**Remote-controlled tracked pump carrier for underwater silt removal**

**Who and why**
- Drainage contractors clear silt from rivers, culverts and ponds with divers or by draining them. They need a crawler that loosens silt, sucks it up and pumps it ashore.
- Crews repair their own machines on the bank with hand tools. Two people must be able to change a track there.

**Volume and cost**
- 60 a year.
- Factory cost below €30,000; dedicated tooling below €10,000 in all.

**Performance**
- Clean a strip at least 750 mm wide per pass.
- Pump 180 m³/h against 5 m of head at the machine's outlet.
- Pass stones up to 15 mm; keep out any thicker than 20 mm.
- Travel at up to 15 m/min, steer on the spot, and climb a 25° bank.
- The working head reaches 50 mm below the ground the machine stands on, and lifts fully clear by 180 mm.

**Size and mass**
- At most 2.5 m long, 1.1 m wide and 0.85 m high, ready to travel.
- At most 550 kg, lowered in by a truck crane.

**Must work with**
- The contractors' shore station, 50 m away: hydraulic oil at 16 MPa and up to 125 l/min, water at 0.6 MPa, and 24 V at 8 A, all measured at the machine.
- A 4 inch discharge hose, which hangs 30 kg on the machine when full.

**Environment and safety**
- Fresh water to 30 m depth, with abrasive silt; electrics to IP68.
- Air temperature from −20 to 60 °C.
- The operator sees ahead and astern in the dark.
- If radio or power fails, the machine stops and the head stays up.

## Design

**What the shore station decides**

The station offers 24 V × 8 A = 192 W of electricity, but 16 MPa × 125 l/min = 33 kW of oil. So every drive is hydraulic, and electricity only runs valves, lamps, cameras and the controls. I share the oil out as 85 l/min for the pump, 24 for the auger, 3 for the lift and 6 for each track: 124 in all.

**Standing on silt**

The brief asks for a tracked machine, and silt shows why. At the 550 kg limit, four wheels with 200 × 150 mm footprints would press with 45 kPa. Two rubber tracks, 200 wide with 1,144 mm between axles, press with 5,400 N / 0.458 m² = 12 kPa. Tracks also steer on the spot. They span 850 mm and the hood 900, so they run on ground that has been cleaned.

Each 16-tooth sprocket has a pitch radius of 112 mm. Its 250 cm³ wheel motor gives 400 N m, so the pair pulls 7.1 kN. A 25° bank with a rolling drag of 0.3 asks about 3.8 kN at 550 kg. The motor's own taper roller bearings are to carry the sprocket, which saves a shaft and two housings; the maker must confirm them for the track's 12.4 kN.

At full recoil of the track spring, 12.4 kN, each idler bearing carries 6.2 kN. A 6004, as in the rollers, has a static rating of only about 5 kN, so the idlers run on 6204 bearings, rated at about 6.5.

**A wet hull**

A dry hull is tempting, but at 30 m its 400 mm wide, 4 mm floor would see p·b²/2t² = 0.3 × 400² / 32 = 1,500 MPa. It would also float off some 180 kg of the weight that gives the tracks grip. So the hull floods through its floor and vents high in the stern. The driver board gets a dry room of its own: a milled 6061 box with 20 mm walls and a 10 mm lid. Valve coils are potted, and every lead plugs into a wet-mate socket in the box's wall.

**Where the pump goes**

With the pump in the hull, a 4 inch suction hose would have to flex right at the lift pivot. I put the pump on the head instead, behind the hood, with a short rigid duct to its eye. The suction side then has no moving joint, but the arms must lift the pump.

Four jets loosen the silt. It enters a closed hood through a grille with 160 slots of 17 × 48 mm. Two opposite-handed half augers, 210 across, bring it to the middle. The shell clears the flights by 19 mm and the grille by 17, so a 15 mm stone that enters can leave.

The impeller is 180 mm across. At 2,400 rpm its rim runs at 22.6 m/s, and half of u²/g gives about 26 m at shut-off. I estimate 6 m left at 200 m³/h and 63 N m in thick slurry. The 34 cm³ piston motor needs 12.6 MPa for 65 N m, and about 2.9 MPa is lost on board. That leaves only 0.5 MPa for the return line, which I expect to take 0.2 MPa warm and all of it at 20 °C.

The auger takes 300 N m through a bought 1:1 bevel gearbox rated at 400. A cross-port relief valve limits a jam, but must be set to 12.5 MPa: at the present 15 the motor can reach 477 N m.

**Lifting the head**

Two 40/25 cylinders pull on the rod side: 766 mm² × 16 MPa = 12.25 kN each. Their lever about the pivot is 107 mm with the head level but only 56 mm right up, which leaves 1,370 N m. A 200 kg head, more than I expect, taken at the auger's axis, 593 mm out in that pose, needs 1,160 N m, and the full hose about 100 more. That leaves only 8% for losses in valves and hoses, and a cold return line's back pressure takes 5%, so the top of the stroke needs a test with a full hose, and wider cylinders unless the head proves lighter. Counterbalance valves hold it, and the cylinders' stroke ends are the stops at −10° and +25°.

The arms are welded boxes on 6 mm S355 doublers, which spread the cylinders' pull over the 4 mm hood.

**Sixty a year**

The tooling limit rules out deep-drawn panels and a cast frame. Hull, beams, arms and hood are laser-cut S235 and S355, folded where a fold replaces a weld, then welded and painted. Pin holes in the ears are reamed in line after welding. Only four shapes justify a foundry pattern:
- volute and bearing housing in grey iron;
- idler in ductile iron;
- impeller in 42CrMo4, hardened against grit.

Axles, pins and the pump shaft are hardened, ground 420 stainless, because seals and bushes run on them in silty water. Motors, gearbox, cylinders, valves, tracks, lamps and the radio console are catalogue items. Magnesium anodes suit fresh water and guard the aluminium.

**Five lines ashore**

Pressure, return, case drain, water and tether leave over a tail boom that swings 59° each way. A three-layer clamp at its mouth takes their drag, so no pull reaches the fittings. The return is DN31, because back pressure over 50 m would rob the pump motor. The motor's case drains ashore by its own line.

At the lift joint the pump motor's hoses make loops. I estimate their tightest bend at 70 mm, which is exactly the hose's limit. At 16 MPa an overbent hose can burst beside the crew, so the loops must be longer; their height and clearance then have to be worked out over the whole lift.

**Building and mending it**

The undercarriage is built first, the hull is bolted on from below, and valves and box go in through the hatch. The head is finished on the bench and pinned on. To change a track, the crew releases the grease adjuster through a window in the side plate, then takes the plate off its four screws. The idler's fork goes back 45 mm, which frees 90 mm of track.

After each dive, grease is pumped through the wheels' axles and purges the seals' lips. The machine depends on that habit.

**Check against the brief**

- Strip width: met; the slots span 838 mm.
- Flow and head: to be tested. At 180 m³/h a 4 inch hose runs at 6 m/s and loses about 0.3 m of head per metre, so long hoses will carry less.
- Stones: met; the slots are 17 mm wide, so 15 mm passes and 20 mm stays out.
- Speed: met; 21.3 rpm × 16 × 44 mm = 15 m/min. Each track has its own valve for steering. On the spot, a friction of 1 and the drag take 2,070 N m of the tracks' 2,320.
- 25° bank: enough pull; grip to be tested.
- Head reach: met by geometry; the full lift under load is to be tested. The hood's lip goes 61 mm below the tracks. Right up, the lowest point is the pump duct, at about 210 mm.
- Size: met; at most about 2,320 long, with the boom straight and the head right up, 956 wide over the bearing caps, and 760 high with the console on deck.
- Mass: met. I design for 420 kg, but adding up the pieces gives about 478, still under 550. A lug on the front wall and two eyes in the stern take a three-leg sling; the lift is to be tested.
- Shore supply and hose: oil flow met at 124 l/min, and the outlet fits 4 inch hose. Five 1.25 A coils, four 0.4 A lamps and the controls take 7.9 of the 8 A; a cold pump coil draws more, so the board must limit it. The jets take 50 l/min of water, which the buyer must confirm. The pump motor's pressure is to be tested, because a cold return line uses up the last 0.5 MPa. Below 20 °C it takes more and the pump falls short in thick slurry, so the crew first turns the auger on the bank, head up and everyone clear, until the oil comes back ashore at 30 °C. Throttling 24 l/min from 16 MPa puts up to 6.4 kW into it; how long that takes in frost, and whether the oil stays warm in cold water, are to be tested. The pump motor's drain line stays cold meanwhile: at 0 °C its oil is about four times as thick as at 20 °C, so the line takes some 8 bar instead of 2.1, plus 2.6 of oil column at 30 m, and the motor's shaft seal stands only 7. A wider drain line has to be worked out.
- 30 m and IP68: the box's lid sees about 26 MPa; the sealing is to be tested.
- −20 to 60 °C: missed in frost, and at 30 m below about 10 °C, until the drain line is wider; the rest is to be tested. The water pipes must be drained before frost.
- Sight: four lamps with cameras, two each way; visibility in silt is to be tested. Missed with the head right up: the hood's top, at 600 mm, hides the way ahead from the front cameras at 564, which must stand higher.
- Stop: missed on a bank, met by layout elsewhere. Radio or power loss cuts the coils and dumps the oil; the springs centre every valve. The lift locks and the track valves shut, while the pump runs down. The tracks have no mechanical brake, and orbital motors leak under load. So on a bank the machine creeps, how fast is to be tested, and it could crush someone below it: the track motors need spring-applied brakes that oil pressure releases, and valves that open to the tank at rest, or trapped oil could hold the brakes off. Whether the brakes fit between the two motors has to be worked out.
- Track change by two people: to be tested. Other repairs need hand tools, and spare wheels, pump shafts and auger journals with their bearings already pressed on.
- Cost and tooling: not costed. Folded plate, four patterns and catalogue hydraulics serve them.

One more weak spot remains: I estimate 225 MPa in the arms and doublers if one end of the hood snags; that needs a load test, and S355 for the arms' tops and undersides, whose S235 yields at 235.

I haven't yet put the brakes, their track valves, the longer loops, the wider drain line, the auger's lower relief setting, the pump coil's current limit, the higher front cameras or the arms' S355 tops and undersides into the model that follows. They hold up its release.

design.py (build123d, millimetres) builds the pieces and their assembly, and ends with product, the parts list, where each made piece names the folder of its shop programs. Its other words: bodies: what moves as one, the first standing still; joins: how the copies of a body hold; joints: a tree, each at 0 in the pose drawn; stops: copies that meet at the end of a range; loops: pins that close a linkage; couples: gears, screws, belts and cables; rolls: how it runs on the floor; cables: drawn only; order: each copy with the way it comes from, and how far; show: about six seconds of the product at work; along: threaded on before the wire is fixed; digs: goes into the ground; yearly: how many are made in a year; spec: the ratings, loads, sizes and flows of such a product; drives: what moves each axis; tools: tool points with their payload; unit: two parts of one bought reducer or screw. Part 1 of 6:

FILE: design.py
"""Tracked underwater dredging robot: a free-flooding hull on two rubber tracks lifts a screened hood with auger, jets and slurry pump."""
import math
from functools import cache

from build123d import *


SIDES = (1, -1)  # the robot's left and right; it drives toward -y
WELD_GAP = 0.2
BORE_LEAD = 1  # lead-in chamfer of bores, spigots and shaft ends
EDGE_BREAK = 0.3  # on the cut edges that a hand meets
CLEAR = {3: 3.4, 5: 5.5, 6: 6.6, 8: 9, 10: 11, 12: 13.5, 16: 17.5}  # clearance holes, ISO 273
PITCH = {3: 0.5, 5: 0.8, 6: 1, 8: 1.25, 10: 1.5, 12: 1.75, 16: 2}  # coarse threads, ISO 261
CORE = {3: 2.5, 5: 4.2, 6: 5, 8: 6.8, 10: 8.5, 12: 10.2, 16: 14}  # their tap drills
KEYS = {20: (6, 6, 3.5, 2.8), 25: (8, 7, 4, 3.3), 32: (10, 8, 5, 3.3)}  # DIN 6885 by shaft: width, height, depth in shaft, depth in hub
G14, G38, G12, G34 = (13.2, 1.337), (16.7, 1.337), (21, 1.814), (26.4, 1.814)  # ISO 228 pipe threads: diameter, pitch
PIPE_CORE = {G14: 11.8, G38: 15.3, G12: 19.1, G34: 24.5}  # within their minor diameters
SLIP, REGISTER, TIGHT = 0.02, 0.06, 0.02  # play of a keyed seat and of a spigot; grip on a key or on a wheel bearing's outer ring
SEAT_GRIP = 0.01  # k5 seat of an inner ring that turns under its load

# Rubber tracks and wheels
TRACK_X, TRACK_W = 325, 200
TRACK_PITCH, TRACK_LINKS, SPROCKET_TEETH = 44, 68, 16
TRACK_IN_R, TRACK_BAND_R, AXLE_Z = 104, 126, 143  # inside, foot of the lugs, tips of the lugs
WHEELBASE = (TRACK_LINKS - SPROCKET_TEETH) * TRACK_PITCH / 2
IDLER_Y = -430
SPROCKET_Y = IDLER_Y + WHEELBASE
LUG_L, LUG_VEE, LUG_GROOVE = 44, 24, 8
SIPES, SIPE_PITCH, SIPE = 8, 10, (2.5, 4)  # the grooves in each lug's top: width, depth
HORN_H, HORN_GAP, HORN_W = 20, 34, 14  # guide horns
POCKET = (24, 24, 12)  # drive pockets between the steel cores
SPROCKET_T, TOOTH_H, TOOTH_ROOT, TOOTH_TIP = 20, 8, 20, 14
SPROCKET_HOLE_D, SPROCKET_HOLE_R = 42, 68
HUB_D, HUB_COLLAR_D, HUB_IN, HUB_OUT = 64, 78, 33, 27  # the hub reaches so far to each side of the sprocket's middle
WHEEL_RIM_W, WHEEL_HUB_D, WHEEL_HUB_L = 30, 52, 55
IDLER_HUB_D, IDLER_WEB, IDLER_RIM_T = 66, 12, 14
ROLLER_D, ROLLER_YS = 98, (-190, 140, 470)
ROLLER_Z = AXLE_Z - TRACK_IN_R + ROLLER_D / 2
B6004, B6204, B1205, B6305 = (20, 42, 12, 27), (20, 47, 14, 28.8), (25, 52, 15, 33.6), (25, 62, 17, 36.6)  # ball bearings: bore, outside, width, inner ring
CLIP42, CLIP47, CLIP62 = (42, 1.75, 44.5, 1.85), (47, 1.75, 49.5, 1.85), (62, 2, 65, 2.15)  # DIN 472: bore, thickness, groove diameter, groove width
AXLE_COLLAR_D, AXLE_COLLAR_L, AXLE_THREAD, SEAL_W = 26, 12, 23, 7  # the idlers' wider bearings leave a shorter collar
AXLE_LAND_D, AXLE_SHIM_T, GREASE_WAY_D = 19.9, 1, 3  # the bearings pass clear over the seals' lands
WHEEL_CLIP_Z = AXLE_COLLAR_L / 2 + B6004[2]

# Track frames
BEAM_T, BEAM_W, BEAM_Z, BEAM_TOP, BEAM_FRONT, BEAM_REAR = 5, 80, 140, 220, -280, 570
BEAM_OUT = TRACK_X + BEAM_W / 2 + BEAM_T
BEAM_IN = 2 * TRACK_X - BEAM_OUT
BEAM_MID = (BEAM_Z + BEAM_TOP) / 2
FORK_T, FORK_H, FORK_PLAY, FORK_REAR, FORK_TRAVEL = 10, 68, 2, -100, 45  # the fork goes back so far to change the track
FORK_GAP = BEAM_W - FORK_PLAY - 2 * FORK_T
BRIDGE_T, BRIDGE_H, BRIDGE_Y, YOKE_T, YOKE_Y = 10, 56, -305, 15, -220
TENSION_Y, TENSION_T = 55, 15  # the plate that the track adjuster bears on
ADJUSTER = {"head": (60, 56, 70), "spring": 54, "wire": 11.5, "ram": 30, "long": 225, "rod": 25, "valve": 25, "screw": 60}
ADJUSTER_VALVE = (14, 1.5)
SKID_L, SKID_T, SKID_RAMP, SKID_H = 150, 20, 35, AXLE_Z + TRACK_IN_R - BEAM_TOP - 1  # carry the track's top run
BEAM_END_T, BEAM_END_INSET, BEAM_END_HOLE_D, BEAM_DRAIN_D = 10, 6, 32, 12
WINDOW_AT, WINDOW, BEAM_WINDOW = (35, 187), (80, 44), 40
MOTOR_PLATE_T, MOTOR_PLATE_R, MOTOR_PLATE_LAP = 15, 80, 60
GUSSET, GUSSET_T, GUSSET_TOE, GUSSET_Z = (100, 140), 8, 10, 153
WHEEL_MOTOR = {"pilot": 100, "square": 92, "flange": 14, "shaft": 32, "body": 100, "long": 195, "ports": 165}
WHEEL_MOTOR_X = BEAM_IN - MOTOR_PLATE_T
CROSS_W, CROSS_T, CROSS_ACCESS_D, CROSS_YS = 60, 4, 22, (-80, 470)
PAD, PAD_T, PAD_X = (60, 36), 15, 160
KNEE_T, KNEE_H, KNEE_TIP = 25, 60, 8
SKIRT_T, SKIRT_X, SKIRT_R, SKIRT_Z, SKIRT_FRONT, SKIRT_REAR = 4, 412, 80, 158, -475, 490
SKIRT_POSTS, POST_D, POST_THREAD_L = ((-262, 207), (-110, 155), (200, 207), (400, 155)), 22, 16

# Hull: it floods, so that its flat plates bear no pressure and it gives no lift; only the electronics box is dry
HULL_T, HULL_R, WALL_T, WALL_R = 4, 5, 5, 6
FLOOD_D, FLOOD_X, FLOOD_YS, VENT_D, VENT_X, VENT_S = 25, 165, (-10, 810), 14, 60, 120  # water in through the floor, air out high in the stern
RIB_W, RIB_T, RIB_Z = 80, 10, 395
HOSE_SLOT = (40, 76)  # in the floor, over each track motor's ports
HULL_Y, HULL_L, HULL_W, BELLY_W, DECK_W = 360, 1000, 680, 400, 500
BELLY_Z, WING_Z, NOSE_Z, DECK_Z = BEAM_TOP + PAD_T, 335, 468, 570
SHOULDER_Z = DECK_Z - (HULL_W - DECK_W) / 2  # shoulders, nose and tail slope at 45 degrees
FLOOR_Z = BELLY_Z + HULL_T
WALL_INSET = 3
WALL_Y = HULL_L / 2 - WALL_INSET  # from the hull's middle to the outer face of each end wall
FRONT_Y, REAR_Y = HULL_Y - WALL_Y, HULL_Y + WALL_Y
COVER, COVER_T, COVER_SCREWS, COVER_PITCH = (480, 770), 5, 6, (87, 144)
HATCH, FRAME, FRAME_T = (390, 675), (476, 764), 8
GASKET_T, GASKET_SET = 3, 2.5  # as cut and as squeezed
COVER_Z = DECK_Z + GASKET_SET + COVER_T
SMALL_UNION, LARGE_UNION, FEED_UNION, TANK_UNION = (22, 1.5), (30, 2), (36, 2), (45, 2)  # threads of the bulkhead unions
LEAD_THREAD, TETHER_THREAD, STERN_THREAD = (12, 1.5), (20, 1.5), (24, 1)  # of the glands and sockets
REDUCER_THREAD, REDUCER = (25, 1.5), (27, 3.5)  # a lamp's plug passes the hole of its gland's reducer; across flats, height
SMALL_HOSE, LARGE_HOSE, FEED_HOSE, TANK_HOSE = 15, 23, 27, 43  # DN8, DN16, DN19, DN31
TETHER = 12
SLOPE_UNION_S, SLOPE_GLAND_S, SLOPE_LAMP_S = 62, 100, 50  # up the slope from its crease
NOSE_UNION_XS, GLAND_X = (-88, 0, 88), 150
NOSE_UNION_AIMS = (225, 205, 65)  # their hose ends are swept toward the pump motor's loops, so that the rising head does not kink these
FEED_X, TANK_X, TAIL_DRAIN_X, TETHER_X = -55, 55, -112, 114  # in the stern
FRONT_UNIONS = ((-115, 425), (-115, 365), (115, 425), (115, 365))  # lift A and B, auger A and B
EYE_X, EYE_Z = 300, 425  # for the recovery rope and the rear legs of a three-leg sling
LUG_AT, LUG_R, LUG_T, LUG_HOLE_D, LUG_FOOT = (-178, 452), 26, 15, 22, (385, 482)  # for the sling's front leg on a 2 t shackle
LAMP_X, LAMP_TILT, LAMP_STAND = 205, 10, 78
BEZEL_D, LAMP_D, LAMP_L, LAMP_PIVOT = 116, 84, 64, 32
LED_D, LED_RINGS = 15, ((11, 3, 30), (28, 6, 0))  # radius, number, first angle

# Lift
PIVOT_Y, PIVOT_Z, ARM_X, ARM_W, ARM_T, ARM_SIDE_T, ARM_NOSE_R = -195, 378, 192, 46, 4, 5, 32
ARM_KNEE, ARM_CROOK = (-275, 94), (-255, 8)  # from the pivot
ARM_TOE_REACH, ARM_HEEL_ANGLE = 65, 8  # an arm's foot, along the hood's roof and round its back
ARM_DRAIN_D, ARM_DRAIN_S = 12, 20  # up the underside from the heel, clear of its weld
BOSS_D, BOSS_L, BUSH_D, BUSH_L, BUSH_FLANGE_D, BUSH_FLANGE_T = 45, 50, 25, 22, 36, 2
BUSH_GRIP, BUSH_CLOSE = 0.06, 0.05  # a bush is so tight in its boss, and its bore closes by so much
PIN_D, PIN_PLAY, PIN_HEAD, PIN_HEAD_H, PIN_FLOAT, PIN_THREAD, PIN_THREAD_L = 20, 0.1, 28, 10, 0.5, 16, 26
PIN_WASHER = (30, 17, 3)  # ISO 7089
PIN_NIPPLE, PIN_NIPPLE_L = (8, 1), 8  # the thread in the mouth of each pin's grease way
EYE_BUSH_D, EYE_GROOVE, DUST_RING = 24, (4, 0.6), (BUSH_FLANGE_D, 4.5)
KEEPER = (20, 8, 8)
PIVOT_SHIM_T = 1.5  # picked to suit the welded ears
EAR_T, EAR_R, EAR_GAP, EAR_Z, EAR_TOP, EAR_CAP_L = 10, 28, 58, 342, 420, 45
CYLINDER_X, CYLINDER_Y, CYLINDER_Z, CYLINDER_GAP = 292, -296, 456, 26
CHEEK_R, CHEEK_Z, CHEEK_TOP, CHEEK_CAP_L = 28, 385, 496, 140
ROD_PIN, ROD_EAR_R = (92, 144), 24  # from the auger's axis
RAM = {"bore": 40, "rod": 25, "tube": 50, "eye": 40, "neck": 36, "front": 286, "ports": (62, 226), "piston": 32, "in": 37, "out": 20}  # in, out: stroke left each way
LIFT_UP, LIFT_DOWN = 25, 10
BANJO_AIMS = (130, 148)  # inward from the rod; the rear banjo points aft too, or the rising arm would pinch its hose
TEE_PLACES = ((0, -252, 456), (0, -290, 428))  # raising, lowering
TUBE_D, TUBE_T, TUBE_R = 12, 1.5, 24  # steel tubes carry the tees, as no pressure hose bends so tightly
TUBE_KNEES = ((-205, (-60, -225, 350)), (-245, (-65, -275, 325)))  # each tube's first bend, and the corner that leads under its tee

# Hood and grille: each flat side is its distance from the auger's axis and the angle of its normal
AUGER_Y, AUGER_Z, HOOD_W, HOOD_R, HOOD_T, END_T, END_RIM = -757, 181, 900, 128, 4, 8, 5
HOOD_IN = HOOD_W - 2 * END_T
ROOF, BROW, CHIN, SOLE = (HOOD_R, 58), (122, 143), (141, 188), (HOOD_R, 270)
GRILLE_T, GRILLE_R, SLOT, SLOT_PITCH, SLOTS, SLOT_MARGIN = 3, 3, (48, 17), (56, 26.5), 32, 10
GRILLE_SCREWS, GRILLE_PITCH, BAR_W, BAR_T = 8, 104.5, 22, 8
BAR_EDGE = BAR_W / 2 + HOOD_T + WELD_GAP / 2
TAB, TAB_UPPER, TAB_LOWER = (30, 20), 82, 52  # the side screws, from the crease
TAB_X = (HOOD_IN - TAB[1]) / 2
PORT_W, PORT_ANGLES, SHAFT_HOLE_D = 120, (-41, 3), 56
CAP_D, CAP_H, CAP_PILOT_D, CAP_PILOT_L, CAP_SCREWS, CAP_SINK, CAP_SINK_D = 104, 28, 62, 5, 55, 11, 15
CAP_FLOAT, CAP_NIPPLE_Z = 2.5, 22.5
DOUBLER_X, DOUBLER_W, DOUBLER_T, DOUBLER_ANGLE, DOUBLER_REACH = CYLINDER_X, 280, 6, -8, 95  # on the roof, under each arm and its rod ears
DOUBLER_SLOT, DOUBLER_SLOTS = (50, 12), 3
DOUBLER_R = HOOD_R + DOUBLER_T

# Auger and its drive
DRIVE_TILT = 20
CORE_D, CORE_T, CORE_X, CORE_L = 60, 3, 108, 280
FLIGHT_D, FLIGHT_T, FLIGHT_PITCH, FLIGHTS = 210, 5, 138, 4  # half turns
AUGER_SHAFT_D, AUGER_HUB_L, AUGER_SPIGOT_L, JOURNAL_X, JOURNAL_SHOULDER, CROSS_HOLE_D = 30, 28, 14, 376, 456, 10.2
GEARBOX, GEARBOX_BOLTS, GEARBOX_NECK, GEARBOX_TOP, GEARBOX_SHAFT, GEARBOX_SHAFT_D = (130, 104, 124), (96, 96), 80, 118, 120, 35
GEAR_PLATE_T, GEAR_PLATE_W, SHIM_T = 15, 130, 1
DOWEL_D, DOWEL_L, DOWEL_IN, DOWELS = 8, 24, 11, [(s * GEARBOX_BOLTS[0] / 2, 0) for s in SIDES]  # locate the gearbox
GEAR_PLATE_Y = GEARBOX[1] / 2 + SHIM_T
STAND_W, STAND_T, STAND_FRONT, STAND_BACK, STAND_TOP, STAND_PLATE_T = 132, 4, -68, 50, 218, 10
ORBIT = {"pilot": 82.55, "circle": 106.4, "flange": 14, "waist": 96, "step": 70, "head": 103, "long": 138, "reach": 52, "ports": (30, 62)}  # SAE A flange
COUPLING_D, COUPLING_TOP = 45, 206
SPLINE, SPLINE_PLAY, SPLINE_COLLAR_D = (6, 26, 32, 6), 0.2, 40  # ISO 14: teeth, minor and major diameter, width

# Water pipes
PIPE_D, PIPE_T, PIPE_R = 22, 2.5, 44
CLAMP, CLAMP_BOLTS, CLAMP_GAP, CLAMP_PLATE_T, CLAMP_PAD_T = (30, 50, 18), 33, 0.6, 3, 8  # DIN 3015-1, group 3: one half
CLAMP_YS, CLAMP_S = (158, 597), 53  # up the shoulder from its crease
PIPE_FRONT_Y, PIPE_REAR_Y, PIPE_TOP_Z = -275, 670, 604
JET_BAR_L, JET_BAR_Y, JET_CLAMP_X, NOZZLE_PITCH, NOZZLE_DIP = 800, -103, 91, 246, 52  # the jets strike the floor just ahead of the grille
NOZZLE_XS = [k * NOZZLE_PITCH / 2 for k in (-3, -1, 1, 3)]
NOZZLE_BOSS, INLET_BOSS = (18, 22, 10, 6), (30, 26, 16, 12)  # diameter, length, spigot, bore

# Slurry pump, about the middle of its volute
PUMP_Y, PUMP_Z, PUMP_TILT = -435, 228, 10
VOLUTE_R1, VOLUTE_R2, VOLUTE_OFFSET, VOLUTE_H, VOLUTE_EDGE_R, VOLUTE_T = 133, 153, 11, 45, 41, 8
VOLUTE_FACE, VOLUTE_PAD_D, VOLUTE_BORE, VOLUTE_CIRCLE, VOLUTE_BLEND, DRAFT = 58, 234, 184, 208, 5, 2
OUTLET_AT, OUTLET_D, OUTLET_BORE, OUTLET_L, OUTLET_BOLTS, OUTLET_LUG_R, OUTLET_TURN, OUTLET_FLANGE_T = (-98, -150), 102, 90, 60, 134, 13, -45, 8  # for 4 inch hose
OUTLET_BEAD = 16
SEAT_T, SEAT_BOLTS, EYE_D, WEAR_T, WEAR_BOLTS, WEAR_THREAD_L = 8, (172, 116), 90, 25, 160, 15
PUMP_GASKET_T, PUMP_GASKET_SET = 1.5, 1.2  # as cut and as squeezed
SEAT_TOP = -VOLUTE_FACE - PUMP_GASKET_SET
DUCT_W, DUCT_T, DUCT_FLOOR = 132, 4, ((-201, -176), (30, -140), (66, SEAT_TOP - SEAT_T - 2))
IMPELLER_D, IMPELLER_GAP, SHROUD_Z, SHROUD_T, VANES, VANE_T, VANE_ROOT_R = 180, 1.5, 26, 8, 3, 11, 3
VANE_PATH = ((40, 0), (60, -42), (IMPELLER_D / 2 - VANE_T / 2 - VANE_ROOT_R - 0.5, -80))  # radius and angle along a vane; a 40 mm solid passes between two
IMPELLER_HUB_D, IMPELLER_HUB_Z, IMPELLER_TOP, IMPELLER_SHAFT_D = 44, 12, 44, 20
PUMP_THREAD_L, PISTON_THREAD_L, RING_THREAD_L, IMPELLER_THREAD_L = 15, 18, 11, 17
SEAT_THREAD_L, VOLUTE_RUNOUT = 13, 2  # the threads in the volute's suction face; the core hole under each of its threads
VANE_TIP = SEAT_TOP + WEAR_T + IMPELLER_GAP
FOOT_D, FOOT_T, SPIGOT_L, COLUMN_D, CONE_D, CONE_Z = 232, 12, 10, 84, 130, 104
HOUSING_TOP, HOUSING_FLANGE, HOUSING_FLANGE_T, HOUSING_FLANGE_R, RING_Z = 206, 112, 24, 12, 190
PUMP_SEAL, PUMP_SEAL_Z, PUMP_BEARING_ZS, PUMP_COLLAR_D, PUMP_ROOM_D = (40, 30), 49, (85, 120), 32, 66
SEAL_STOP_D, SEAL_STOP_H, BEARING_RELIEF_D, SPACER_BORE, SPACER_PLAY = 34, 4, 48, 55, 0.2
PUMP_COUPLING_D, PUMP_COUPLING_L, PUMP_COUPLING_NOSE, PUMP_SHAFT_TOP = 44, 72.5, 4, 165
PUMP_CLIP_Z = PUMP_BEARING_ZS[1] + B6305[2]
PISTON = {"pilot": 100, "spigot": 9, "circle": 125, "shaft": 25, "shoulder": 10, "reach": 52, "key": 32,  # ISO 3019-2 flange 100 B4 and shaft end E25
          "flange": 16, "body": 74, "knee": 50, "bend": 25, "barrel": 64, "block": (58, 72, 36), "ports": 40}
PILOT_RECESS, ADAPTER_T = PISTON["spigot"] + 1, 14  # the adapter keeps the motor's shaft 3 off the pump's
RELIEF_THREAD, RELIEF_Z = (10, 1), 154
RING_SPOT_D, RING_SPOT_DEPTH = 18, 1.5  # spot faces under the lifting rings' collars

# Tail boom
TAIL_Y, TAIL_Z, TAIL_SWING, TAIL_NOSE_R, TAIL_FLANK, TAIL_BRACKET_W = 957, 402, 38, 30, 45, 200
BOOM_W, BOOM_T, BOOM_R, BOOM_START, BOOM_FOOT_T, BOOM_FOOT_L = 110, 3, 4, 45, 6, 95
BOOM_BELLY, BOOM_BACK = ((100, -40), (100, 5), (145, 48), (400, 76)), ((392, 146), (95, 113), (BOOM_START, 45))
LID_L, LID_DROP, LID_SCREWS, LID_AT, LID_LIP, LID_FLARE = 110, 36, 70, 88, 30, 35
BOOM_TIE, TIE_TUBE, TIE_TUBE_L = (122, 102), (10, 1.5), BOOM_W - 2 * BOOM_T  # the bolt that ties the sides together at their knee; diameter and wall of its spacer
GRIP_W, GRIP_T, GRIP_BOLTS, GRIP_AT, GRIP_BITE, GRIP_PLATE_T = 102, 25, 90, 13, 0.6, 4  # the hose clamp under the lid's lip
GRIP_ZS = (0, 24, 56, 70)  # the faces of its three layers, above the boom's floor
GRIP_HOSES = {"pressure": (-23, 1, FEED_HOSE), "tank": (17, 1, TANK_HOSE), "drain": (-27, 2, LARGE_HOSE), "water": (-1, 2, LARGE_HOSE), "tether": (30, 2, TETHER)}  # across, face, diameter

MANIFOLD, MANIFOLD_Y, MANIFOLD_BOLTS = (100, 320, 100), 390, (64, 260)
SIZE03 = {"bolts": ((-20.25, -15.5), (20.25, -16.25), (20.25, 16.25), (-20.25, 15.5)), "screw": 5, "thread": 10, "ports": {"P": (1.25, -10.4), "T": (1.25, 10.4), "A": (-7.55, 0), "B": (9.95, 0)},
          "drill": 7, "cross": 8, "outlet": G38, "body": (66, 45, 42), "sandwich": 40, "coil": (42, 54)}  # ISO 4401-03
SIZE05 = {"bolts": ((-27, -23), (27, -23), (27, 23), (-27, 23)), "screw": 6, "thread": 12, "ports": {"P": (0, -16.7), "T": (23.8, 9.5), "A": (-10.3, -1.6), "B": (10.3, -1.6)},
          "drill": 11, "cross": 14, "outlet": G12, "body": (96, 70, 60), "sandwich": 50, "coil": (56, 66)}  # ISO 4401-05
STATIONS = [(-115, SIZE05), *[(y, SIZE03) for y in (-50, 0, 50, 100)]]  # pump, auger, lift, left track, right track
GALLERY_P, GALLERY_T, GALLERY_D, WORK_PORT_Z = (1.25, 22), (30, 71), 18, 46
WORK_AIMS = ((150, 150), (135, 120), (115, 120), (75, 75), (75, 75))  # where the elbows point, up from aft: left and right at each station
DRILLING_PLUG, JUNCTION = (10, 1), (26, 40, 22)
ANODE, ANODE_STUD, MANIFOLD_ANODE = (40, 16), 10, (138, 70)
BOX, BOX_Y, BOX_WALL, BOX_FLOOR, BOX_R, BOX_LID_T = (220, 196, 70), 122, 20, 12, 10, 10  # it lies wholly under the hatch
BOX_ROOM = (BOX[0] - 2 * BOX_WALL, BOX[1] - 2 * BOX_WALL)
BOX_BOLTS, BOX_SCREW_EDGE = (200, 120), 6.5
SOCKET_PITCH, SOCKET_Z, SOCKET_H, SOCKET_TAIL, PLUG_H = 32, 44, 22, 12, 50  # the leads' sockets are in the box's side walls
BOX_TETHER_X, BOX_ANODE_X = -16, 60  # in its front wall
BOX_CORD, BOX_GROOVE, BOX_LAND = 3, (4, 2.3), 3  # the lid's O-ring; width and depth of its groove; the land inside it
BOARD, BOARD_T, BOARD_HOLES, BOARD_STANDOFF, BOARD_THREAD_L = (170, 110), 1.6, (158, 70), 12, 7
BOARD_Z = FLOOR_Z + BOX_FLOOR + BOARD_STANDOFF
BOARD_R, COIL_PLUG_PITCH = 3, 13
COIL_PLUG_XS = [(len(STATIONS) - 0.5 - k) * COIL_PLUG_PITCH for k in range(2 * len(STATIONS))]
BOARD_PLUG_XS = {"tether": -47, "leak": -8, "lamps": (9, 28, 47, 66)}
PROBE, PROBE_AT = (20, 12, 6), (-24, -69)

# Radio console
CONSOLE_AT, CONSOLE, CONSOLE_FOOT, CONSOLE_WAIST = (26, 205), (204, 130, 112), (166, 92), 48
CONSOLE_BATTERY = (84, 26)  # its cover, in the right end


def polar(radius, angle):
    return Vector(radius * math.cos(math.radians(angle)), radius * math.sin(math.radians(angle)))


def meet(a, b):
    """The corner between two flat sides of the hood."""
    u, v = polar(1, a[1]), polar(1, b[1])
    return Vector(a[0] * v.Y - b[0] * u.Y, b[0] * u.X - a[0] * v.X) / u.cross(v).Z


def grid(dx, dy):
    return [(i * dx / 2, j * dy / 2) for i in (-1, 1) for j in (-1, 1)]


def row(count, pitch):
    return [(k - (count - 1) / 2) * pitch for k in range(count)]


def upright(x, y, z):
    """A plate on edge: its X runs aft, its Y up, its thickness across the robot."""
    return Plane((x, y, z), (0, 1, 0), (1, 0, 0)).location


def outward(side, x, y, z):
    """An axis across the robot, pointing out of that side."""
    return Plane((side * x, y, z), (0, 1, 0), (side, 0, 0)).location


def aft(x, y, z):
    """An axis that points aft."""
    return Plane((x, y, z), (1, 0, 0), (0, 1, 0)).location


def ahead(x, y, z):
    """An axis that points forward; Y is up."""
    return Plane((x, y, z), (1, 0, 0), (0, -1, 0)).location


FLIP = Rot(180, 0, 0)
BOTTOM = (Align.CENTER, Align.CENTER, Align.MIN)
TOP = (Align.CENTER, Align.CENTER, Align.MAX)


def left_of(way):
    return Vector(-way.Y, way.X).normalized()


def folds(path, thick, radius):
    """The bends of a sheet whose underside follows path, with the metal to its left: angle, start, end and centre of each."""
    points, found = [Vector(p) for p in path], []
    for a, b, c in zip(points, points[1:], points[2:]):
        u, v = (b - a).normalized(), (c - b).normalized()
        turn = math.atan2(u.cross(v).Z, u.dot(v))
        under = radius + thick * (turn > 0)
        back = under * math.tan(abs(turn) / 2)
        found.append((math.degrees(turn), b - u * back, b + v * back, b - u * back + left_of(u) * math.copysign(under, turn)))
    return found


def strip(path, thick, radius):
    """The section of a bent sheet."""
    points = [Vector(p) for p in path]
    lefts = [left_of(b - a) for a, b in zip(points, points[1:])]
    with BuildSketch() as section:
        with BuildLine():
            for lift in (0, thick):
                here = points[0] + lefts[0] * lift
                for k, (turn, start, end, centre) in enumerate(folds(path, thick, radius)):
                    Line(here, start + lefts[k] * lift)
                    here = TangentArc(start + lefts[k] * lift, end + lefts[k + 1] * lift, tangent=points[k + 1] - points[k]) @ 1
                Line(here, points[-1] + lefts[-1] * lift)
            for end in (0, -1):
                Line(points[end], points[end] + lefts[end] * thick)
        make_face()
    return section.sketch


def flange(path, k):
    """The underside of a bent sheet's flange k: X along the path from its corner, Z into the metal."""
    way = Vector(path[k + 1]) - Vector(path[k])
    return Plane(Vector(path[k]), way, left_of(way))


def turned(points):
    """The half section of a round piece, from (radius, height) corners."""
    with BuildSketch(Plane.XZ) as half:
        with BuildLine():
            Polyline(*points, close=True)
        make_face()
    return half.sketch


def outline(*points):
    with BuildSketch() as shape:
        with BuildLine():
            Polyline(*points, close=True)
        make_face()
    return shape.sketch


def tangent(point, centre, radius, hand):
    """Where a line from point touches a circle."""
    way = Vector(point) - Vector(centre)
    return Vector(centre) + polar(radius, math.degrees(math.atan2(way.Y, way.X) + hand * math.acos(radius / way.length)))


def butt(foot, toward, normal, thick):
    """Where a square-cut plate ends that runs aslant into a face at foot, so that its far edge touches the face."""
    way = (Vector(toward) - foot).normalized()
    return foot + way * thick * math.tan(math.radians(way.get_angle(polar(1, normal))))


def lug(centre, radius, *foot):
    """An ear: a round nose, and straight flanks to a foot whose corners run anticlockwise."""
    with BuildSketch() as shape:
        add(outline(tangent(foot[0], centre, radius, -1), *foot, tangent(foot[-1], centre, radius, 1)))
        with Locations(centre):
            Circle(radius)
    return shape.sketch


def tap(size, depth):
    """A blind metric thread at each location, with three pitches of core hole under it."""
    Hole(size / 2, depth)
    Hole(CORE[size] / 2, depth + 3 * PITCH[size])


def hexagon(flats):
    with BuildSketch() as shape:
        RegularPolygon(flats / 2, 6, major_radius=False)
    return shape.sketch


def keyed_bore(shaft):
    """A hub's bore with its keyway toward +X."""
    width, _, _, depth = KEYS[shaft]
    with BuildSketch() as shape:
        Circle(shaft / 2)
        Rectangle(shaft / 2 + depth, width, align=(Align.MIN, Align.CENTER))
    return shape.sketch


def key_seat(shaft, z):
    """The floor of a shaft's keyway toward +X, with X along the shaft."""
    return Plane((shaft / 2 - KEYS[shaft][2], 0, z), (0, 0, 1), (1, 0, 0))


# Paths of the bent sheets
TUB_PATH = [(-HULL_W / 2 + HULL_T, WING_Z), (-BELLY_W / 2, WING_Z), (-BELLY_W / 2, BELLY_Z), (BELLY_W / 2, BELLY_Z), (BELLY_W / 2, WING_Z), (HULL_W / 2 - HULL_T, WING_Z)]
TOP_PATH = [(HULL_W / 2, WING_Z), (HULL_W / 2, SHOULDER_Z), (DECK_W / 2, DECK_Z), (-DECK_W / 2, DECK_Z), (-HULL_W / 2, SHOULDER_Z), (-HULL_W / 2, WING_Z)]
NOSE_RISE = DECK_Z - HULL_T - WELD_GAP - NOSE_Z
WALL_PATH = [(0, FLOOR_Z + WELD_GAP), (0, NOSE_Z), (-NOSE_RISE, NOSE_Z + NOSE_RISE)]
HOOD_TOP, HOOD_CREASE, HOOD_LIP = meet(ROOF, BROW), meet(BROW, CHIN), meet(CHIN, SOLE)
SHELL_PATH = [HOOD_LIP, meet(SOLE, ROOF), HOOD_TOP]
GRILLE_PATH = [HOOD_LIP, HOOD_CREASE, HOOD_TOP]
DOUBLER_BACK, DOUBLER_ROOF = (DOUBLER_R, DOUBLER_ANGLE), (DOUBLER_R, ROOF[1])
DOUBLER_PATH = [polar(*DOUBLER_BACK) + polar(1, DOUBLER_ANGLE - 90), meet(DOUBLER_BACK, DOUBLER_ROOF), polar(*DOUBLER_ROOF) + polar(DOUBLER_REACH, ROOF[1] + 90)]
CHIN_L, BROW_L = (HOOD_CREASE - HOOD_LIP).length, (HOOD_TOP - HOOD_CREASE).length
HOOD_FROM_PIVOT = Vector(AUGER_Y - PIVOT_Y, AUGER_Z - PIVOT_Z)
ARM_TOE, ARM_HEEL = HOOD_FROM_PIVOT + polar(*DOUBLER_ROOF) + polar(ARM_TOE_REACH, ROOF[1] + 90), HOOD_FROM_PIVOT + polar(DOUBLER_R, ARM_HEEL_ANGLE)
ARM_NAPE, ARM_THROAT = tangent(ARM_KNEE, (0, 0), ARM_NOSE_R, -1), tangent(ARM_CROOK, (0, 0), ARM_NOSE_R, 1)
ARM_TOP_PATH = [ARM_NAPE, ARM_KNEE, butt(ARM_TOE, ARM_KNEE, ROOF[1], ARM_T)]
ARM_UNDER_PATH = [butt(ARM_HEEL, ARM_CROOK, ARM_HEEL_ANGLE, ARM_T), ARM_CROOK, ARM_THROAT]
STAND_PATH = [(-STAND_W / 2, STAND_BACK), (-STAND_W / 2, STAND_FRONT), (STAND_W / 2, STAND_FRONT), (STAND_W / 2, STAND_BACK)]
BOOM_PATH = BOOM_BELLY[1:]
TUBE_PATHS = [[(x, FRONT_Y - 16, z), (x, y, z), knee, (0, tee[1], knee[2]), (0, tee[1], tee[2] - 18)] for (x, z), (y, knee), tee in zip(FRONT_UNIONS, TUBE_KNEES, TEE_PLACES)]
LID_PATH = [(BOOM_W / 2 + BOOM_T + WELD_GAP, -LID_DROP), (BOOM_W / 2 + BOOM_T + WELD_GAP, 2 * BOOM_T), (-BOOM_W / 2 - BOOM_T - WELD_GAP, 2 * BOOM_T), (-BOOM_W / 2 - BOOM_T - WELD_GAP, -LID_DROP)]

# Frames of the main groups
HULL = ahead(0, HULL_Y, 0)
FRONT_WALL, REAR_WALL = Plane((0, FRONT_Y, 0), (0, -1, 0), (-1, 0, 0)).location, upright(0, REAR_Y, 0)
NOSE = Pos(0, FRONT_Y, NOSE_Z) * Rot(45, 0, 0)  # Y up the slope, Z out of it
STERN = Pos(0, REAR_Y, NOSE_Z) * Rot(0, 0, 180) * Rot(45, 0, 0)
SHOULDERS = [Plane((s * HULL_W / 2, 0, SHOULDER_Z), (0, s, 0), (s, 0, 1)).location for s in SIDES]
HOOD = upright(0, AUGER_Y, AUGER_Z)
DRIVE = Pos(0, AUGER_Y, AUGER_Z) * Rot(-DRIVE_TILT, 0, 0)
PUMP = Pos(0, PUMP_Y, PUMP_Z) * Rot(-PUMP_TILT, 0, 0)
HOOD_FROM_PUMP = Vector(AUGER_Y - PUMP_Y, AUGER_Z - PUMP_Z).rotate(Axis.Z, PUMP_TILT)
TAIL = Pos(0, TAIL_Y, TAIL_Z) * Rot(0, 0, 90 - TAIL_SWING)  # X along the boom
CHIN_FACE, BROW_FACE = HOOD * flange(GRILLE_PATH, 0).location, HOOD * flange(GRILLE_PATH, 1).location
RAM_LINE = Vector(0, AUGER_Y + ROD_PIN[0] - CYLINDER_Y, AUGER_Z + ROD_PIN[1] - CYLINDER_Z)
RAMS = [Plane((s * CYLINDER_X, CYLINDER_Y, CYLINDER_Z), RAM_LINE, (0, RAM_LINE.Z, -RAM_LINE.Y)).location for s in SIDES]
PIPE_AT = (SHOULDERS[0] * Pos(0, CLAMP_S, CLAMP_PAD_T + CLAMP[2])).position
PIPE_KNEE_X = PIPE_AT.X - (PIPE_TOP_Z - PIPE_AT.Z)
PIPE_PATH = [(s * x, y, z) for s in SIDES for x, y, z in [(PIPE_AT.X, PIPE_FRONT_Y, PIPE_AT.Z), (PIPE_AT.X, PIPE_REAR_Y, PIPE_AT.Z), (PIPE_KNEE_X, PIPE_REAR_Y, PIPE_TOP_Z)][::s]]
COVER_HOLES = [(x, y) for i, x in enumerate(row(COVER_SCREWS, COVER_PITCH[0])) for j, y in enumerate(row(COVER_SCREWS, COVER_PITCH[1])) if {i, j} & {0, COVER_SCREWS - 1}]
FLOOR_HOLES = [(x, middle + y) for middle, bolts in ((MANIFOLD_Y, MANIFOLD_BOLTS), (BOX_Y, BOX_BOLTS)) for x, y in grid(*bolts)]
OUTLET_HOLES = [Vector(OUTLET_AT) + polar(s * OUTLET_BOLTS / 2, OUTLET_TURN) for s in SIDES]
FOOT_HOLES = [polar(VOLUTE_CIRCLE / 2, 27 + 60 * k) for k in range(6)]
LID_SEAT = Plane(Vector(BOOM_BACK[0]) + (Vector(BOOM_BACK[1]) - Vector(BOOM_BACK[0])).normalized() * LID_AT, Vector(BOOM_BACK[0]) - Vector(BOOM_BACK[1]), (0, 0, 1)).location


# ---- Track units ----

def make_beam_side():
    with BuildPart() as side:
        with BuildSketch():
            with Locations(((BEAM_FRONT + BEAM_REAR) / 2, BEAM_MID)):
                Rectangle(BEAM_REAR - BEAM_FRONT, BEAM_TOP - BEAM_Z)
            for y in ROLLER_YS:
                add(lug((y, ROLLER_Z), 20, (y + 60, BEAM_Z), (y - 60, BEAM_Z)))
            with Locations(*[(y, ROLLER_Z) for y in ROLLER_YS]):
                Circle(CLEAR[10] / 2, mode=Mode.SUBTRACT)
            with Locations((TENSION_Y - ADJUSTER["screw"], BEAM_MID)):
                Circle(CLEAR[10] / 2, mode=Mode.SUBTRACT)
            with Locations((TENSION_Y - ADJUSTER["valve"], BEAM_MID)):
                RectangleRounded(BEAM_WINDOW, BEAM_WINDOW, 8, mode=Mode.SUBTRACT)
        extrude(amount=BEAM_T / 2, both=True)
    return side.part


def make_beam_web():
    with BuildPart() as web:
        Box(BEAM_W, BEAM_REAR - BEAM_FRONT, BEAM_T)
    return web.part


def make_beam_end():
    """Closes the beam beside the motor plate, so that the whole box takes the sprocket's twist."""
    with BuildPart() as plate:
        height = BEAM_TOP - BEAM_Z - 2 * BEAM_T
        Box(BEAM_W, height, BEAM_END_T)
        Hole(BEAM_END_HOLE_D / 2)  # for flushing the beam
        with Locations((0, height / 2)):
            Hole(BEAM_DRAIN_D / 2)
    return plate.part


def make_tension_plate():
    with BuildPart() as plate:
        Box(BEAM_W, BEAM_TOP - BEAM_Z - 2 * BEAM_T, TENSION_T)
        Hole(BEAM_DRAIN_D / 2)
    return plate.part


def make_track_skid():
    """The steel cores of the top run slide over it, between the guide horns."""
    with BuildPart() as skid:
        with BuildSketch() as face:
            half = [(SKID_L / 2, 0), (SKID_L / 2, SKID_H / 2), (SKID_L / 2 - SKID_RAMP, SKID_H)]
            add(outline(*half, *[(-u, v) for u, v in half[::-1]]))
            fillet(face.vertices().group_by(Axis.Y)[-1], 2 * SKID_RAMP)
        extrude(amount=SKID_T / 2, both=True)
    return skid.part


ADJUSTER_SIDE = ADJUSTER["head"][0] - BEAM_W / 2
ADJUSTER_PORT, ADJUSTER_FOOT = outward(1, ADJUSTER_SIDE, 0, ADJUSTER["valve"]), outward(-1, BEAM_W / 2, 0, ADJUSTER["screw"])
ADJUSTER_REACH = TENSION_Y - YOKE_Y


def make_track_adjuster():
    """Bought: a grease ram inside its recoil spring, which yields to a stone in the track; Z points to the idler."""
    a = ADJUSTER
    with BuildPart() as case:
        with Locations((-BEAM_W / 2, 0, 0)):
            Box(*a["head"], align=(Align.MIN, Align.CENTER, Align.MIN))
        Cylinder(a["ram"] / 2, a["long"], align=BOTTOM)
        with Locations((0, 0, a["head"][2])):
            Cylinder(a["spring"] / 2, a["long"] - a["head"][2] - 2, align=BOTTOM)
        with Locations((0, 0, a["long"])):
            Hole(a["rod"] / 2 + 0.05, a["long"] - a["head"][2])
        with Locations(ADJUSTER_PORT):
            Hole(ADJUSTER_VALVE[0] / 2, 14)
        with Locations(ADJUSTER_FOOT):
            Hole(5, 18)  # M10
    return case.part


def make_adjuster_rod():
    with BuildPart() as rod:
        r, back, tip = ADJUSTER["rod"] / 2, ADJUSTER["head"][2] + FORK_TRAVEL, ADJUSTER_REACH + YOKE_T - 1
        revolve(turned([(0, back), (r, back), (r, ADJUSTER_REACH), (8, ADJUSTER_REACH), (8, tip - 1), (7, tip), (0, tip)]), Axis.Z)  # M16
    return rod.part


def nipple_head():
    """The head of a grease nipple, DIN 71412, from z = 0 up."""
    return turned([(0, 0), (3, 0), (2.45, 1.4), (2.45, 2.8), (3.25, 3.8), (3.25, 4.9), (1.6, 7.5), (0, 7.5)])


def greaser(thread, length, flats, height):
    """A drilled screw with a grease nipple on its hexagon."""
    with BuildPart() as fitting:
        add(chamfered_hexagon(flats, height))
        revolve(shank(thread, length), Axis.Z)
        revolve(Pos(0, 0, height) * nipple_head(), Axis.Z)
        with Locations(Pos(0, 0, -length) * FLIP):
            Hole(GREASE_WAY_D / 2, length + height - 1)
    return fitting.part


def make_fork_arm():
    with BuildPart() as arm:
        low, high, knee = BEAM_MID - AXLE_Z - FORK_H / 2, BEAM_MID - AXLE_Z + FORK_H / 2, BEAM_FRONT - IDLER_Y - FORK_TRAVEL
        with BuildSketch():
            add(lug((0, 0), 26, (knee, low), (knee, high)))
            add(outline((knee, low), (FORK_REAR - IDLER_Y, low), (FORK_REAR - IDLER_Y, high), (knee, high)))
        extrude(amount=FORK_T / 2, both=True)
        Hole(CLEAR[10] / 2)
    return arm.part


def make_fork_bridge():
    with BuildPart() as bridge:
        Box(FORK_GAP, BRIDGE_H, BRIDGE_T)
    return bridge.part


def make_fork_yoke():
    with BuildPart() as yoke:
        Box(FORK_GAP, BRIDGE_H, YOKE_T, align=TOP)
        Hole(8)  # M16
    return yoke.part


def make_motor_plate():
    with BuildPart() as plate:
        start = BEAM_REAR - MOTOR_PLATE_LAP - SPROCKET_Y
        with BuildSketch():
            add(lug((0, 0), MOTOR_PLATE_R, (start, BEAM_TOP - AXLE_Z - 6), (start, BEAM_Z - AXLE_Z + 6)))
        extrude(amount=MOTOR_PLATE_T / 2, both=True)
        Hole(WHEEL_MOTOR["pilot"] / 2)
        with Locations(*grid(WHEEL_MOTOR["square"], WHEEL_MOTOR["square"])):
            Hole(6)  # M12
    return plate.part


def make_motor_gusset():
    """Ties the motor plate to the rear cross member, against side loads on the sprocket."""
    with BuildPart() as gusset:
        across, along = GUSSET
        extrude(outline((0, 0), (across, 0), (across, GUSSET_TOE), (GUSSET_TOE, along), (0, along)), GUSSET_T / 2, both=True)
    return gusset.part


def make_cross_member():
    with BuildPart() as tube:
        with BuildSketch(Plane.YZ):
            RectangleRounded(CROSS_W, BEAM_TOP - BEAM_Z, 2 * CROSS_T)
            RectangleRounded(CROSS_W - 2 * CROSS_T, BEAM_TOP - BEAM_Z - 2 * CROSS_T, CROSS_T, mode=Mode.SUBTRACT)
        extrude(amount=BEAM_IN, both=True)
        with Locations(*[Pos(s * PAD_X, 0, (BEAM_Z - BEAM_TOP) / 2) * FLIP for s in SIDES]):
            CounterBoreHole(CLEAR[12] / 2, CROSS_ACCESS_D / 2, 2 * CROSS_T)  # the hull's screws go in from below
    return tube.part


def pad(hole):
    with BuildPart() as block:
        with BuildSketch():
            RectangleRounded(*PAD, 4)
        extrude(amount=PAD_T)
        Hole(hole / 2)
    return block.part


def make_hull_spacer():
    return pad(CLEAR[12])


def make_hull_pad():
    """Welded inside the stern, it takes an eye bolt."""
    return pad(12)  # M12


def make_hull_knee():
    """Welded to floor and side wall, it takes a screw of the chassis and carries its load into the wall; X points outward, Y up."""
    wall, heel = BELLY_W / 2 - HULL_T - PAD_X, -PAD[0] / 2
    with BuildPart() as knee:
        extrude(outline((heel, 0), (wall - HULL_R, 0), (wall, HULL_R), (wall, KNEE_H), (wall - KNEE_TIP, KNEE_H), (KNEE_T / 2, PAD_T), (heel, PAD_T)), KNEE_T / 2, both=True)
        with Locations(aft(0, PAD_T, 0)):
            Hole(6, PAD_T)  # M12
    return knee.part


def make_skirt_post():
    with BuildPart() as post:
        Cylinder(POST_D / 2, SKIRT_X - BEAM_OUT, align=TOP)
        chamfer(post.edges().filter_by(GeomType.CIRCLE).sort_by(Axis.Z)[-1], 0.5)
        tap(8, POST_THREAD_L)
    return post.part


def make_skirt():
    with BuildPart() as skirt:
        with BuildSketch() as face:
            with Locations((SKIRT_FRONT + SKIRT_R, SKIRT_Z)):
                Circle(SKIRT_R)
                Rectangle(SKIRT_REAR - SKIRT_FRONT - SKIRT_R, 2 * SKIRT_R, align=(Align.MIN, Align.CENTER))
            fillet(face.vertices().group_by(Axis.X)[-1], 6)
            with Locations(WINDOW_AT):
                RectangleRounded(*WINDOW, 6, mode=Mode.SUBTRACT)
        extrude(amount=SKIRT_T / 2, both=True)
        with Locations(*SKIRT_POSTS):
            Hole(CLEAR[8] / 2)
    return skirt.part


def wheel_bore(clip=CLIP42):
    """The bore of idlers and rollers, upward: seal, circlip and bearing at each end."""
    bore, _, groove, wide = clip
    r, seat, end = (bore - TIGHT) / 2, WHEEL_CLIP_Z, WHEEL_HUB_L / 2
    half = [(r, seat), (groove / 2, seat), (groove / 2, seat + wide), (r, seat + wide), (r, end - 0.5), (r + 0.5, end)]
    return [(r, -z) for r, z in half[::-1]] + half


def make_roller():
    with BuildPart() as roller:
        half = [(WHEEL_HUB_D / 2 - 1, WHEEL_HUB_L / 2), (WHEEL_HUB_D / 2, WHEEL_HUB_L / 2 - 1), (WHEEL_HUB_D / 2, WHEEL_RIM_W / 2 + 2), (WHEEL_HUB_D / 2 + 2, WHEEL_RIM_W / 2),
                (ROLLER_D / 2 - 3, WHEEL_RIM_W / 2), (ROLLER_D / 2, WHEEL_RIM_W / 2 - 3)]
        revolve(turned(wheel_bore() + half + [(r, -z) for r, z in half[::-1]]), Axis.Z)
    return roller.part


def idler_section(stock=0):
    """The idler's outside, downward; the casting has stock on the tread and on the ends of the hub."""
    rim, end = TRACK_IN_R - IDLER_RIM_T, WHEEL_HUB_L / 2 + stock
    tread = [(TRACK_IN_R + stock - 1, WHEEL_RIM_W / 2), (TRACK_IN_R + stock, 0)] if stock else [(TRACK_IN_R, WHEEL_RIM_W / 2)]
    half = [(IDLER_HUB_D / 2 - stock / 10, end), (IDLER_HUB_D / 2 + 2, IDLER_WEB / 2 + 4), (IDLER_HUB_D / 2 + 6, IDLER_WEB / 2), (rim - 5, IDLER_WEB / 2), (rim - 1, IDLER_WEB / 2 + 4), (rim, WHEEL_RIM_W / 2), *tread]
    return half + [(r, -z) for r, z in half[::-1] if z]


def make_idler():
    with BuildPart() as idler:
        revolve(turned(wheel_bore(CLIP47) + idler_section()), Axis.Z)
    return idler.part


def axle_section(length, stock=0, bearing=B6004):
    """Collar, bearing seats and the seals' lands, with the stock that is ground off them after hardening."""
    collar, seat, end = WHEEL_CLIP_Z - bearing[2], B6004[0] / 2 + stock, length / 2
    land = seat if stock else AXLE_LAND_D / 2
    step = [] if stock else [(seat, WHEEL_CLIP_Z + 1), (land, WHEEL_CLIP_Z + 1)]
    half = [(AXLE_COLLAR_D / 2, collar), (seat, collar), *step, (land, end - BORE_LEAD - land + AXLE_LAND_D / 2), (AXLE_LAND_D / 2 - BORE_LEAD, end), (0, end)]
    return [(r, -z) for r, z in half[::-1]] + half


def axle(length, bearing=B6004):
    """Grease comes in through one screw, leaves the collar, passes both bearings and is purged under the seals' lips."""
    with BuildPart() as shaft:
        revolve(turned(axle_section(length, bearing=bearing)), Axis.Z)
        Hole(CORE[10] / 2)
        with Locations(Pos(0, 0, length / 2), Pos(0, 0, -length / 2) * FLIP):
            Hole(5, AXLE_THREAD)  # M10
        with Locations(outward(1, AXLE_COLLAR_D / 2, 0, 0)):
            Hole(GREASE_WAY_D / 2, AXLE_COLLAR_D / 2)
    return shaft.part


ROLLER_AXLE_L = BEAM_W - 2 * AXLE_SHIM_T


def make_roller_axle():
    return axle(ROLLER_AXLE_L)


def make_idler_axle():
    return axle(FORK_GAP, B6204)

def make_sprocket():
    with BuildPart() as wheel:
        with BuildSketch():
            Circle(TRACK_IN_R)
            with PolarLocations(TRACK_IN_R - 1, SPROCKET_TEETH):
                add(outline((0, -TOOTH_ROOT / 2), (TOOTH_H + 1, -TOOTH_TIP / 2), (TOOTH_H + 1, TOOTH_TIP / 2), (0, TOOTH_ROOT / 2)))
        extrude(amount=SPROCKET_T / 2, both=True)
        Hole(HUB_D / 2 + WELD_GAP)
        with PolarLocations(SPROCKET_HOLE_R + 6, 4):
            Hole(SPROCKET_HOLE_D / 2 - 4)
    return wheel.part


def make_sprocket_hub():
    with BuildPart() as hub:
        bore = WHEEL_MOTOR["shaft"] / 2
        revolve(turned([(bore + 1, -HUB_IN), (HUB_COLLAR_D / 2 - 1, -HUB_IN), (HUB_COLLAR_D / 2, 1 - HUB_IN), (HUB_COLLAR_D / 2, -SPROCKET_T / 2), (HUB_D / 2, -SPROCKET_T / 2),
                        (HUB_D / 2, HUB_OUT - 2), (HUB_D / 2 - 2, HUB_OUT), (bore, HUB_OUT), (bore, 1 - HUB_IN)]), Axis.Z)
        extrude(keyed_bore(WHEEL_MOTOR["shaft"]), HUB_IN, both=True, mode=Mode.SUBTRACT)
    return hub.part


def washer(outside, bore, thick):
    with BuildPart() as ring:
        Cylinder(outside / 2, thick, align=BOTTOM)
        Hole(bore / 2)
    return ring.part


def make_sprocket_washer():
    return washer(52, CLEAR[12], 6)


def make_track():
    """Bought: an endless rubber track with steel cores, guide horns and siped zigzag lugs."""
    def station(link):
        s, half = link % (TRACK_LINKS / 2), SPROCKET_TEETH / 2
        place = Pos(WHEELBASE / 2, 0) * Rot(0, 0, -180 * min(s / half, 1)) * Pos(max(s - half, 0) * TRACK_PITCH, 0)
        return Rot(0, 0, 180 * (link >= TRACK_LINKS / 2)) * place * Rot(-90, 0, 0)

    with BuildPart() as block:
        near, far = LUG_GROOVE / 2, TRACK_W / 2 - 1
        edge = [(-LUG_VEE / 2, near), (LUG_VEE / 2, (near + far) / 2), (-LUG_VEE / 2, far)]
        with BuildSketch(Plane.XY.offset(TRACK_BAND_R - 5)):
            add(outline(*[(u + LUG_L / 2, w) for u, w in edge], *[(u - LUG_L / 2, w) for u, w in edge[::-1]]))
        extrude(amount=AXLE_Z - TRACK_BAND_R + 7, taper=10)
        with Locations(*[(0, (near + far) / 2 + w, AXLE_Z - SIPE[1]) for w in row(SIPES, SIPE_PITCH)]):
            Box(2 * LUG_L, SIPE[0], 2 * SIPE[1], align=BOTTOM, mode=Mode.SUBTRACT)
    with BuildPart() as horn:
        with BuildSketch(Plane.XZ.offset(HORN_GAP / 2)):
            add(outline((-17, TRACK_IN_R + 1), (-6, TRACK_IN_R - HORN_H), (6, TRACK_IN_R - HORN_H), (17, TRACK_IN_R + 1)))
        extrude(amount=HORN_W)
    with BuildPart() as track:
        with BuildSketch():
            SlotCenterToCenter(WHEELBASE, 2 * TRACK_BAND_R)
            SlotCenterToCenter(WHEELBASE, 2 * TRACK_IN_R, mode=Mode.SUBTRACT)
        extrude(amount=TRACK_W / 2, both=True)
        with Locations(*[station(k + 0.5) * Rot(0, 0, turn) for k in range(0, TRACK_LINKS, 2) for turn in (0, 180)]):
            add([block.part, horn.part])
        with BuildSketch():
            SlotCenterToCenter(WHEELBASE, 2 * AXLE_Z)
        extrude(amount=TRACK_W, both=True, mode=Mode.INTERSECT)
        with Locations(*[station(k) * Pos(0, 0, TRACK_IN_R + POCKET[2]) for k in range(TRACK_LINKS)]):
            Box(POCKET[0], POCKET[1], POCKET[2] + 2, align=TOP, mode=Mode.SUBTRACT)
    return track.part


WHEEL_SHAFT_START, WHEEL_SHAFT_END = TRACK_X - HUB_IN - WHEEL_MOTOR_X, TRACK_X + HUB_OUT - WHEEL_MOTOR_X - 2
WHEEL_KEY_Z = (WHEEL_SHAFT_START + WHEEL_SHAFT_END) / 2
WHEEL_PORTS = [Plane((WHEEL_MOTOR["body"] / 2 + 8, y, -WHEEL_MOTOR["ports"]), (0, 0, 1), (1, 0, 0)).location for y in (-17, 17)]


def make_track_motor():
    """Bought: orbital wheel motor; its flange's face is z = 0."""
    m = WHEEL_MOTOR
    with BuildPart() as case:
        with BuildSketch():
            RectangleRounded(m["square"] + 28, m["square"] + 28, 14)
        extrude(amount=-m["flange"])
        Cylinder((m["pilot"] - REGISTER) / 2, 10, align=BOTTOM)
        Cylinder(m["body"] / 2, m["long"], align=TOP)
        with Locations((m["body"] / 4 + 4, 0, -m["ports"])):
            Box(m["body"] / 2 + 8, 66, 40)
        with Locations((0, 0, -m["long"])):
            with PolarLocations(38, 7):
                Cylinder(7, 7, align=TOP)
        with Locations(*grid(m["square"], m["square"])):
            Hole(CLEAR[12] / 2)
        with Locations((0, 0, 10)):
            Cylinder(20.05, 120, align=TOP, mode=Mode.SUBTRACT)
        with Locations((0, 0, -50)):
            Cylinder(30.05, 40.2, mode=Mode.SUBTRACT)
        with Locations(*WHEEL_PORTS):
            Hole(G38[0] / 2, 14)
    return case.part


def make_track_motor_shaft():
    with BuildPart() as shaft:
        d = WHEEL_MOTOR["shaft"]
        revolve(turned([(0, -105), (20, -105), (20, -70), (30, -70), (30, -30), (20, -30), (20, WHEEL_SHAFT_START), (d / 2, WHEEL_SHAFT_START),
                        (d / 2, WHEEL_SHAFT_END - 1), (d / 2 - 1, WHEEL_SHAFT_END), (0, WHEEL_SHAFT_END)]), Axis.Z)
        with BuildSketch(key_seat(d, WHEEL_KEY_Z)):
            SlotOverall(50, KEYS[d][0] - TIGHT)
        extrude(amount=d, mode=Mode.SUBTRACT)
        with Locations((0, 0, WHEEL_SHAFT_END)):
            Hole(6, 24)
    return shaft.part


# ---- Hull ----

TUB_FLOOR = flange(TUB_PATH, 2).location * Pos(BELLY_W / 2, -HULL_Y)


def make_hull_tub():
    with BuildPart() as tub:
        extrude(strip(TUB_PATH, HULL_T, HULL_R), HULL_L / 2, both=True)
        with Locations(TUB_FLOOR):
            with Locations(*[(s * PAD_X, y) for s in SIDES for y in CROSS_YS]):
                Cylinder(CLEAR[12] / 2, 3 * HULL_T, mode=Mode.SUBTRACT)
            with Locations(*FLOOR_HOLES):
                Cylinder(CLEAR[8] / 2, 3 * HULL_T, mode=Mode.SUBTRACT)
            with Locations(*[(s * FLOOD_X, y) for s in SIDES for y in FLOOD_YS]):
                Cylinder(FLOOD_D / 2, 3 * HULL_T, mode=Mode.SUBTRACT)
        with BuildSketch(TUB_FLOOR):
            with Locations(*[(s * (WHEEL_MOTOR_X - WHEEL_MOTOR["ports"]), SPROCKET_Y) for s in SIDES]):
                RectangleRounded(*HOSE_SLOT, 16)
        extrude(amount=HULL_T, mode=Mode.SUBTRACT)
    return tub.part


def make_hull_top():
    with BuildPart() as top:
        bends = folds(TOP_PATH, HULL_T, HULL_R)
        back = (bends[0][1] - Vector(TOP_PATH[1])).length
        side, shoulder = SHOULDER_Z - WING_Z, (DECK_Z - SHOULDER_Z) * math.sqrt(2)
        at_shoulder, at_deck = HULL_L / 2 - (SHOULDER_Z - back - NOSE_Z), HULL_L / 2 - NOSE_RISE
        section = strip(TOP_PATH, HULL_T, HULL_R)
        extrude(section, at_deck, both=True)
        with BuildSketch():  # the lower bends run on toward the ends
            add(section)
            with Locations((0, bends[0][1].Y)):
                Rectangle(2 * HULL_W, 2 * WING_Z, align=(Align.CENTER, Align.MAX), mode=Mode.SUBTRACT)
            for s in SIDES:
                corner = Vector(s * bends[0][2].X, bends[0][2].Y)
                add(outline(corner + Vector(s * 10, 10), corner - Vector(s * 10, 10), (0, corner.Y - 10), (0, DECK_Z + 10), (corner.X + s * 10, DECK_Z + 10)), mode=Mode.SUBTRACT)
        extrude(amount=at_shoulder, both=True)
        edges = {0: [(0, HULL_L / 2), (NOSE_Z - WING_Z, HULL_L / 2), (side - back, at_shoulder)], 1: [(back, at_shoulder), (shoulder - back, at_deck)]}
        for k, edge in edges.items():
            with BuildSketch(flange(TOP_PATH, k)):
                add(outline(*edge, *[(u, -v) for u, v in edge[::-1]]))
            end = extrude(amount=HULL_T, dir=flange(TOP_PATH, k).z_dir, mode=Mode.PRIVATE)
            add([end, end.mirror(Plane.YZ)])
        with BuildSketch(flange(TOP_PATH, 2).location * Pos(DECK_W / 2, 0)):
            RectangleRounded(*HATCH, 25)
            with Locations(*COVER_HOLES):
                Circle(CLEAR[8] / 2)
        extrude(amount=HULL_T, mode=Mode.SUBTRACT)
    return top.part


def end_wall(wall_holes, slope_holes):
    """An end wall with its 45 degree slope, cut to the inside of the hull. Holes: (across, up, diameter)."""
    half, belly, foot = HULL_W / 2 - HULL_T - WELD_GAP, BELLY_W / 2 - HULL_T - WELD_GAP, WALL_PATH[0][1]
    wing, inset = WING_Z + HULL_T + WELD_GAP - foot, HULL_T * math.tan(math.pi / 8) + WELD_GAP
    slope, knee = NOSE_RISE * math.sqrt(2), (SHOULDER_Z - inset - NOSE_Z) * math.sqrt(2)
    with BuildPart() as wall:
        extrude(strip(WALL_PATH, WALL_T, WALL_R), half, both=True)
        for s in SIDES:
            with BuildSketch(flange(WALL_PATH, 0)) as notch:
                add(outline((-20, s * (belly - HULL_R)), (0, s * (belly - HULL_R)), (HULL_R, s * belly), (wing, s * belly), (wing, s * HULL_W), (-20, s * HULL_W)))
                fillet(notch.vertices().group_by(Axis.X)[-1].sort_by(Axis.Y)[0 if s > 0 else -1], HULL_R + HULL_T)
            extrude(amount=WALL_T, both=True, mode=Mode.SUBTRACT)
            with BuildSketch(flange(WALL_PATH, 1)):
                add(outline((knee - 2, s * half), (knee + 2, s * (half - 1.6)), (slope - 2, s * (DECK_W / 2 - inset + 1.2)), (slope, s * (DECK_W / 2 - inset - 2)), (slope + 5, s * half)))
            extrude(amount=WALL_T, both=True, mode=Mode.SUBTRACT)
        for k, holes, start in ((0, wall_holes, foot), (1, slope_holes, 0)):
            with BuildSketch(flange(WALL_PATH, k)):
                for across, up, d in holes:
                    with Locations((up - start, across)):
                        Circle(d / 2)
            extrude(amount=WALL_T, mode=Mode.SUBTRACT)
    return wall.part


LAMP_HOLES = [(s * LAMP_X, SLOPE_LAMP_S, CLEAR[8]) for s in SIDES]
GLAND_HOLES = [(s * GLAND_X, SLOPE_GLAND_S, REDUCER_THREAD[0]) for s in SIDES]


def make_front_wall():
    return end_wall([(x, z, SMALL_UNION[0] + 0.5) for x, z in FRONT_UNIONS], LAMP_HOLES + GLAND_HOLES + [(x, SLOPE_UNION_S, LARGE_UNION[0] + 0.5) for x in NOSE_UNION_XS])
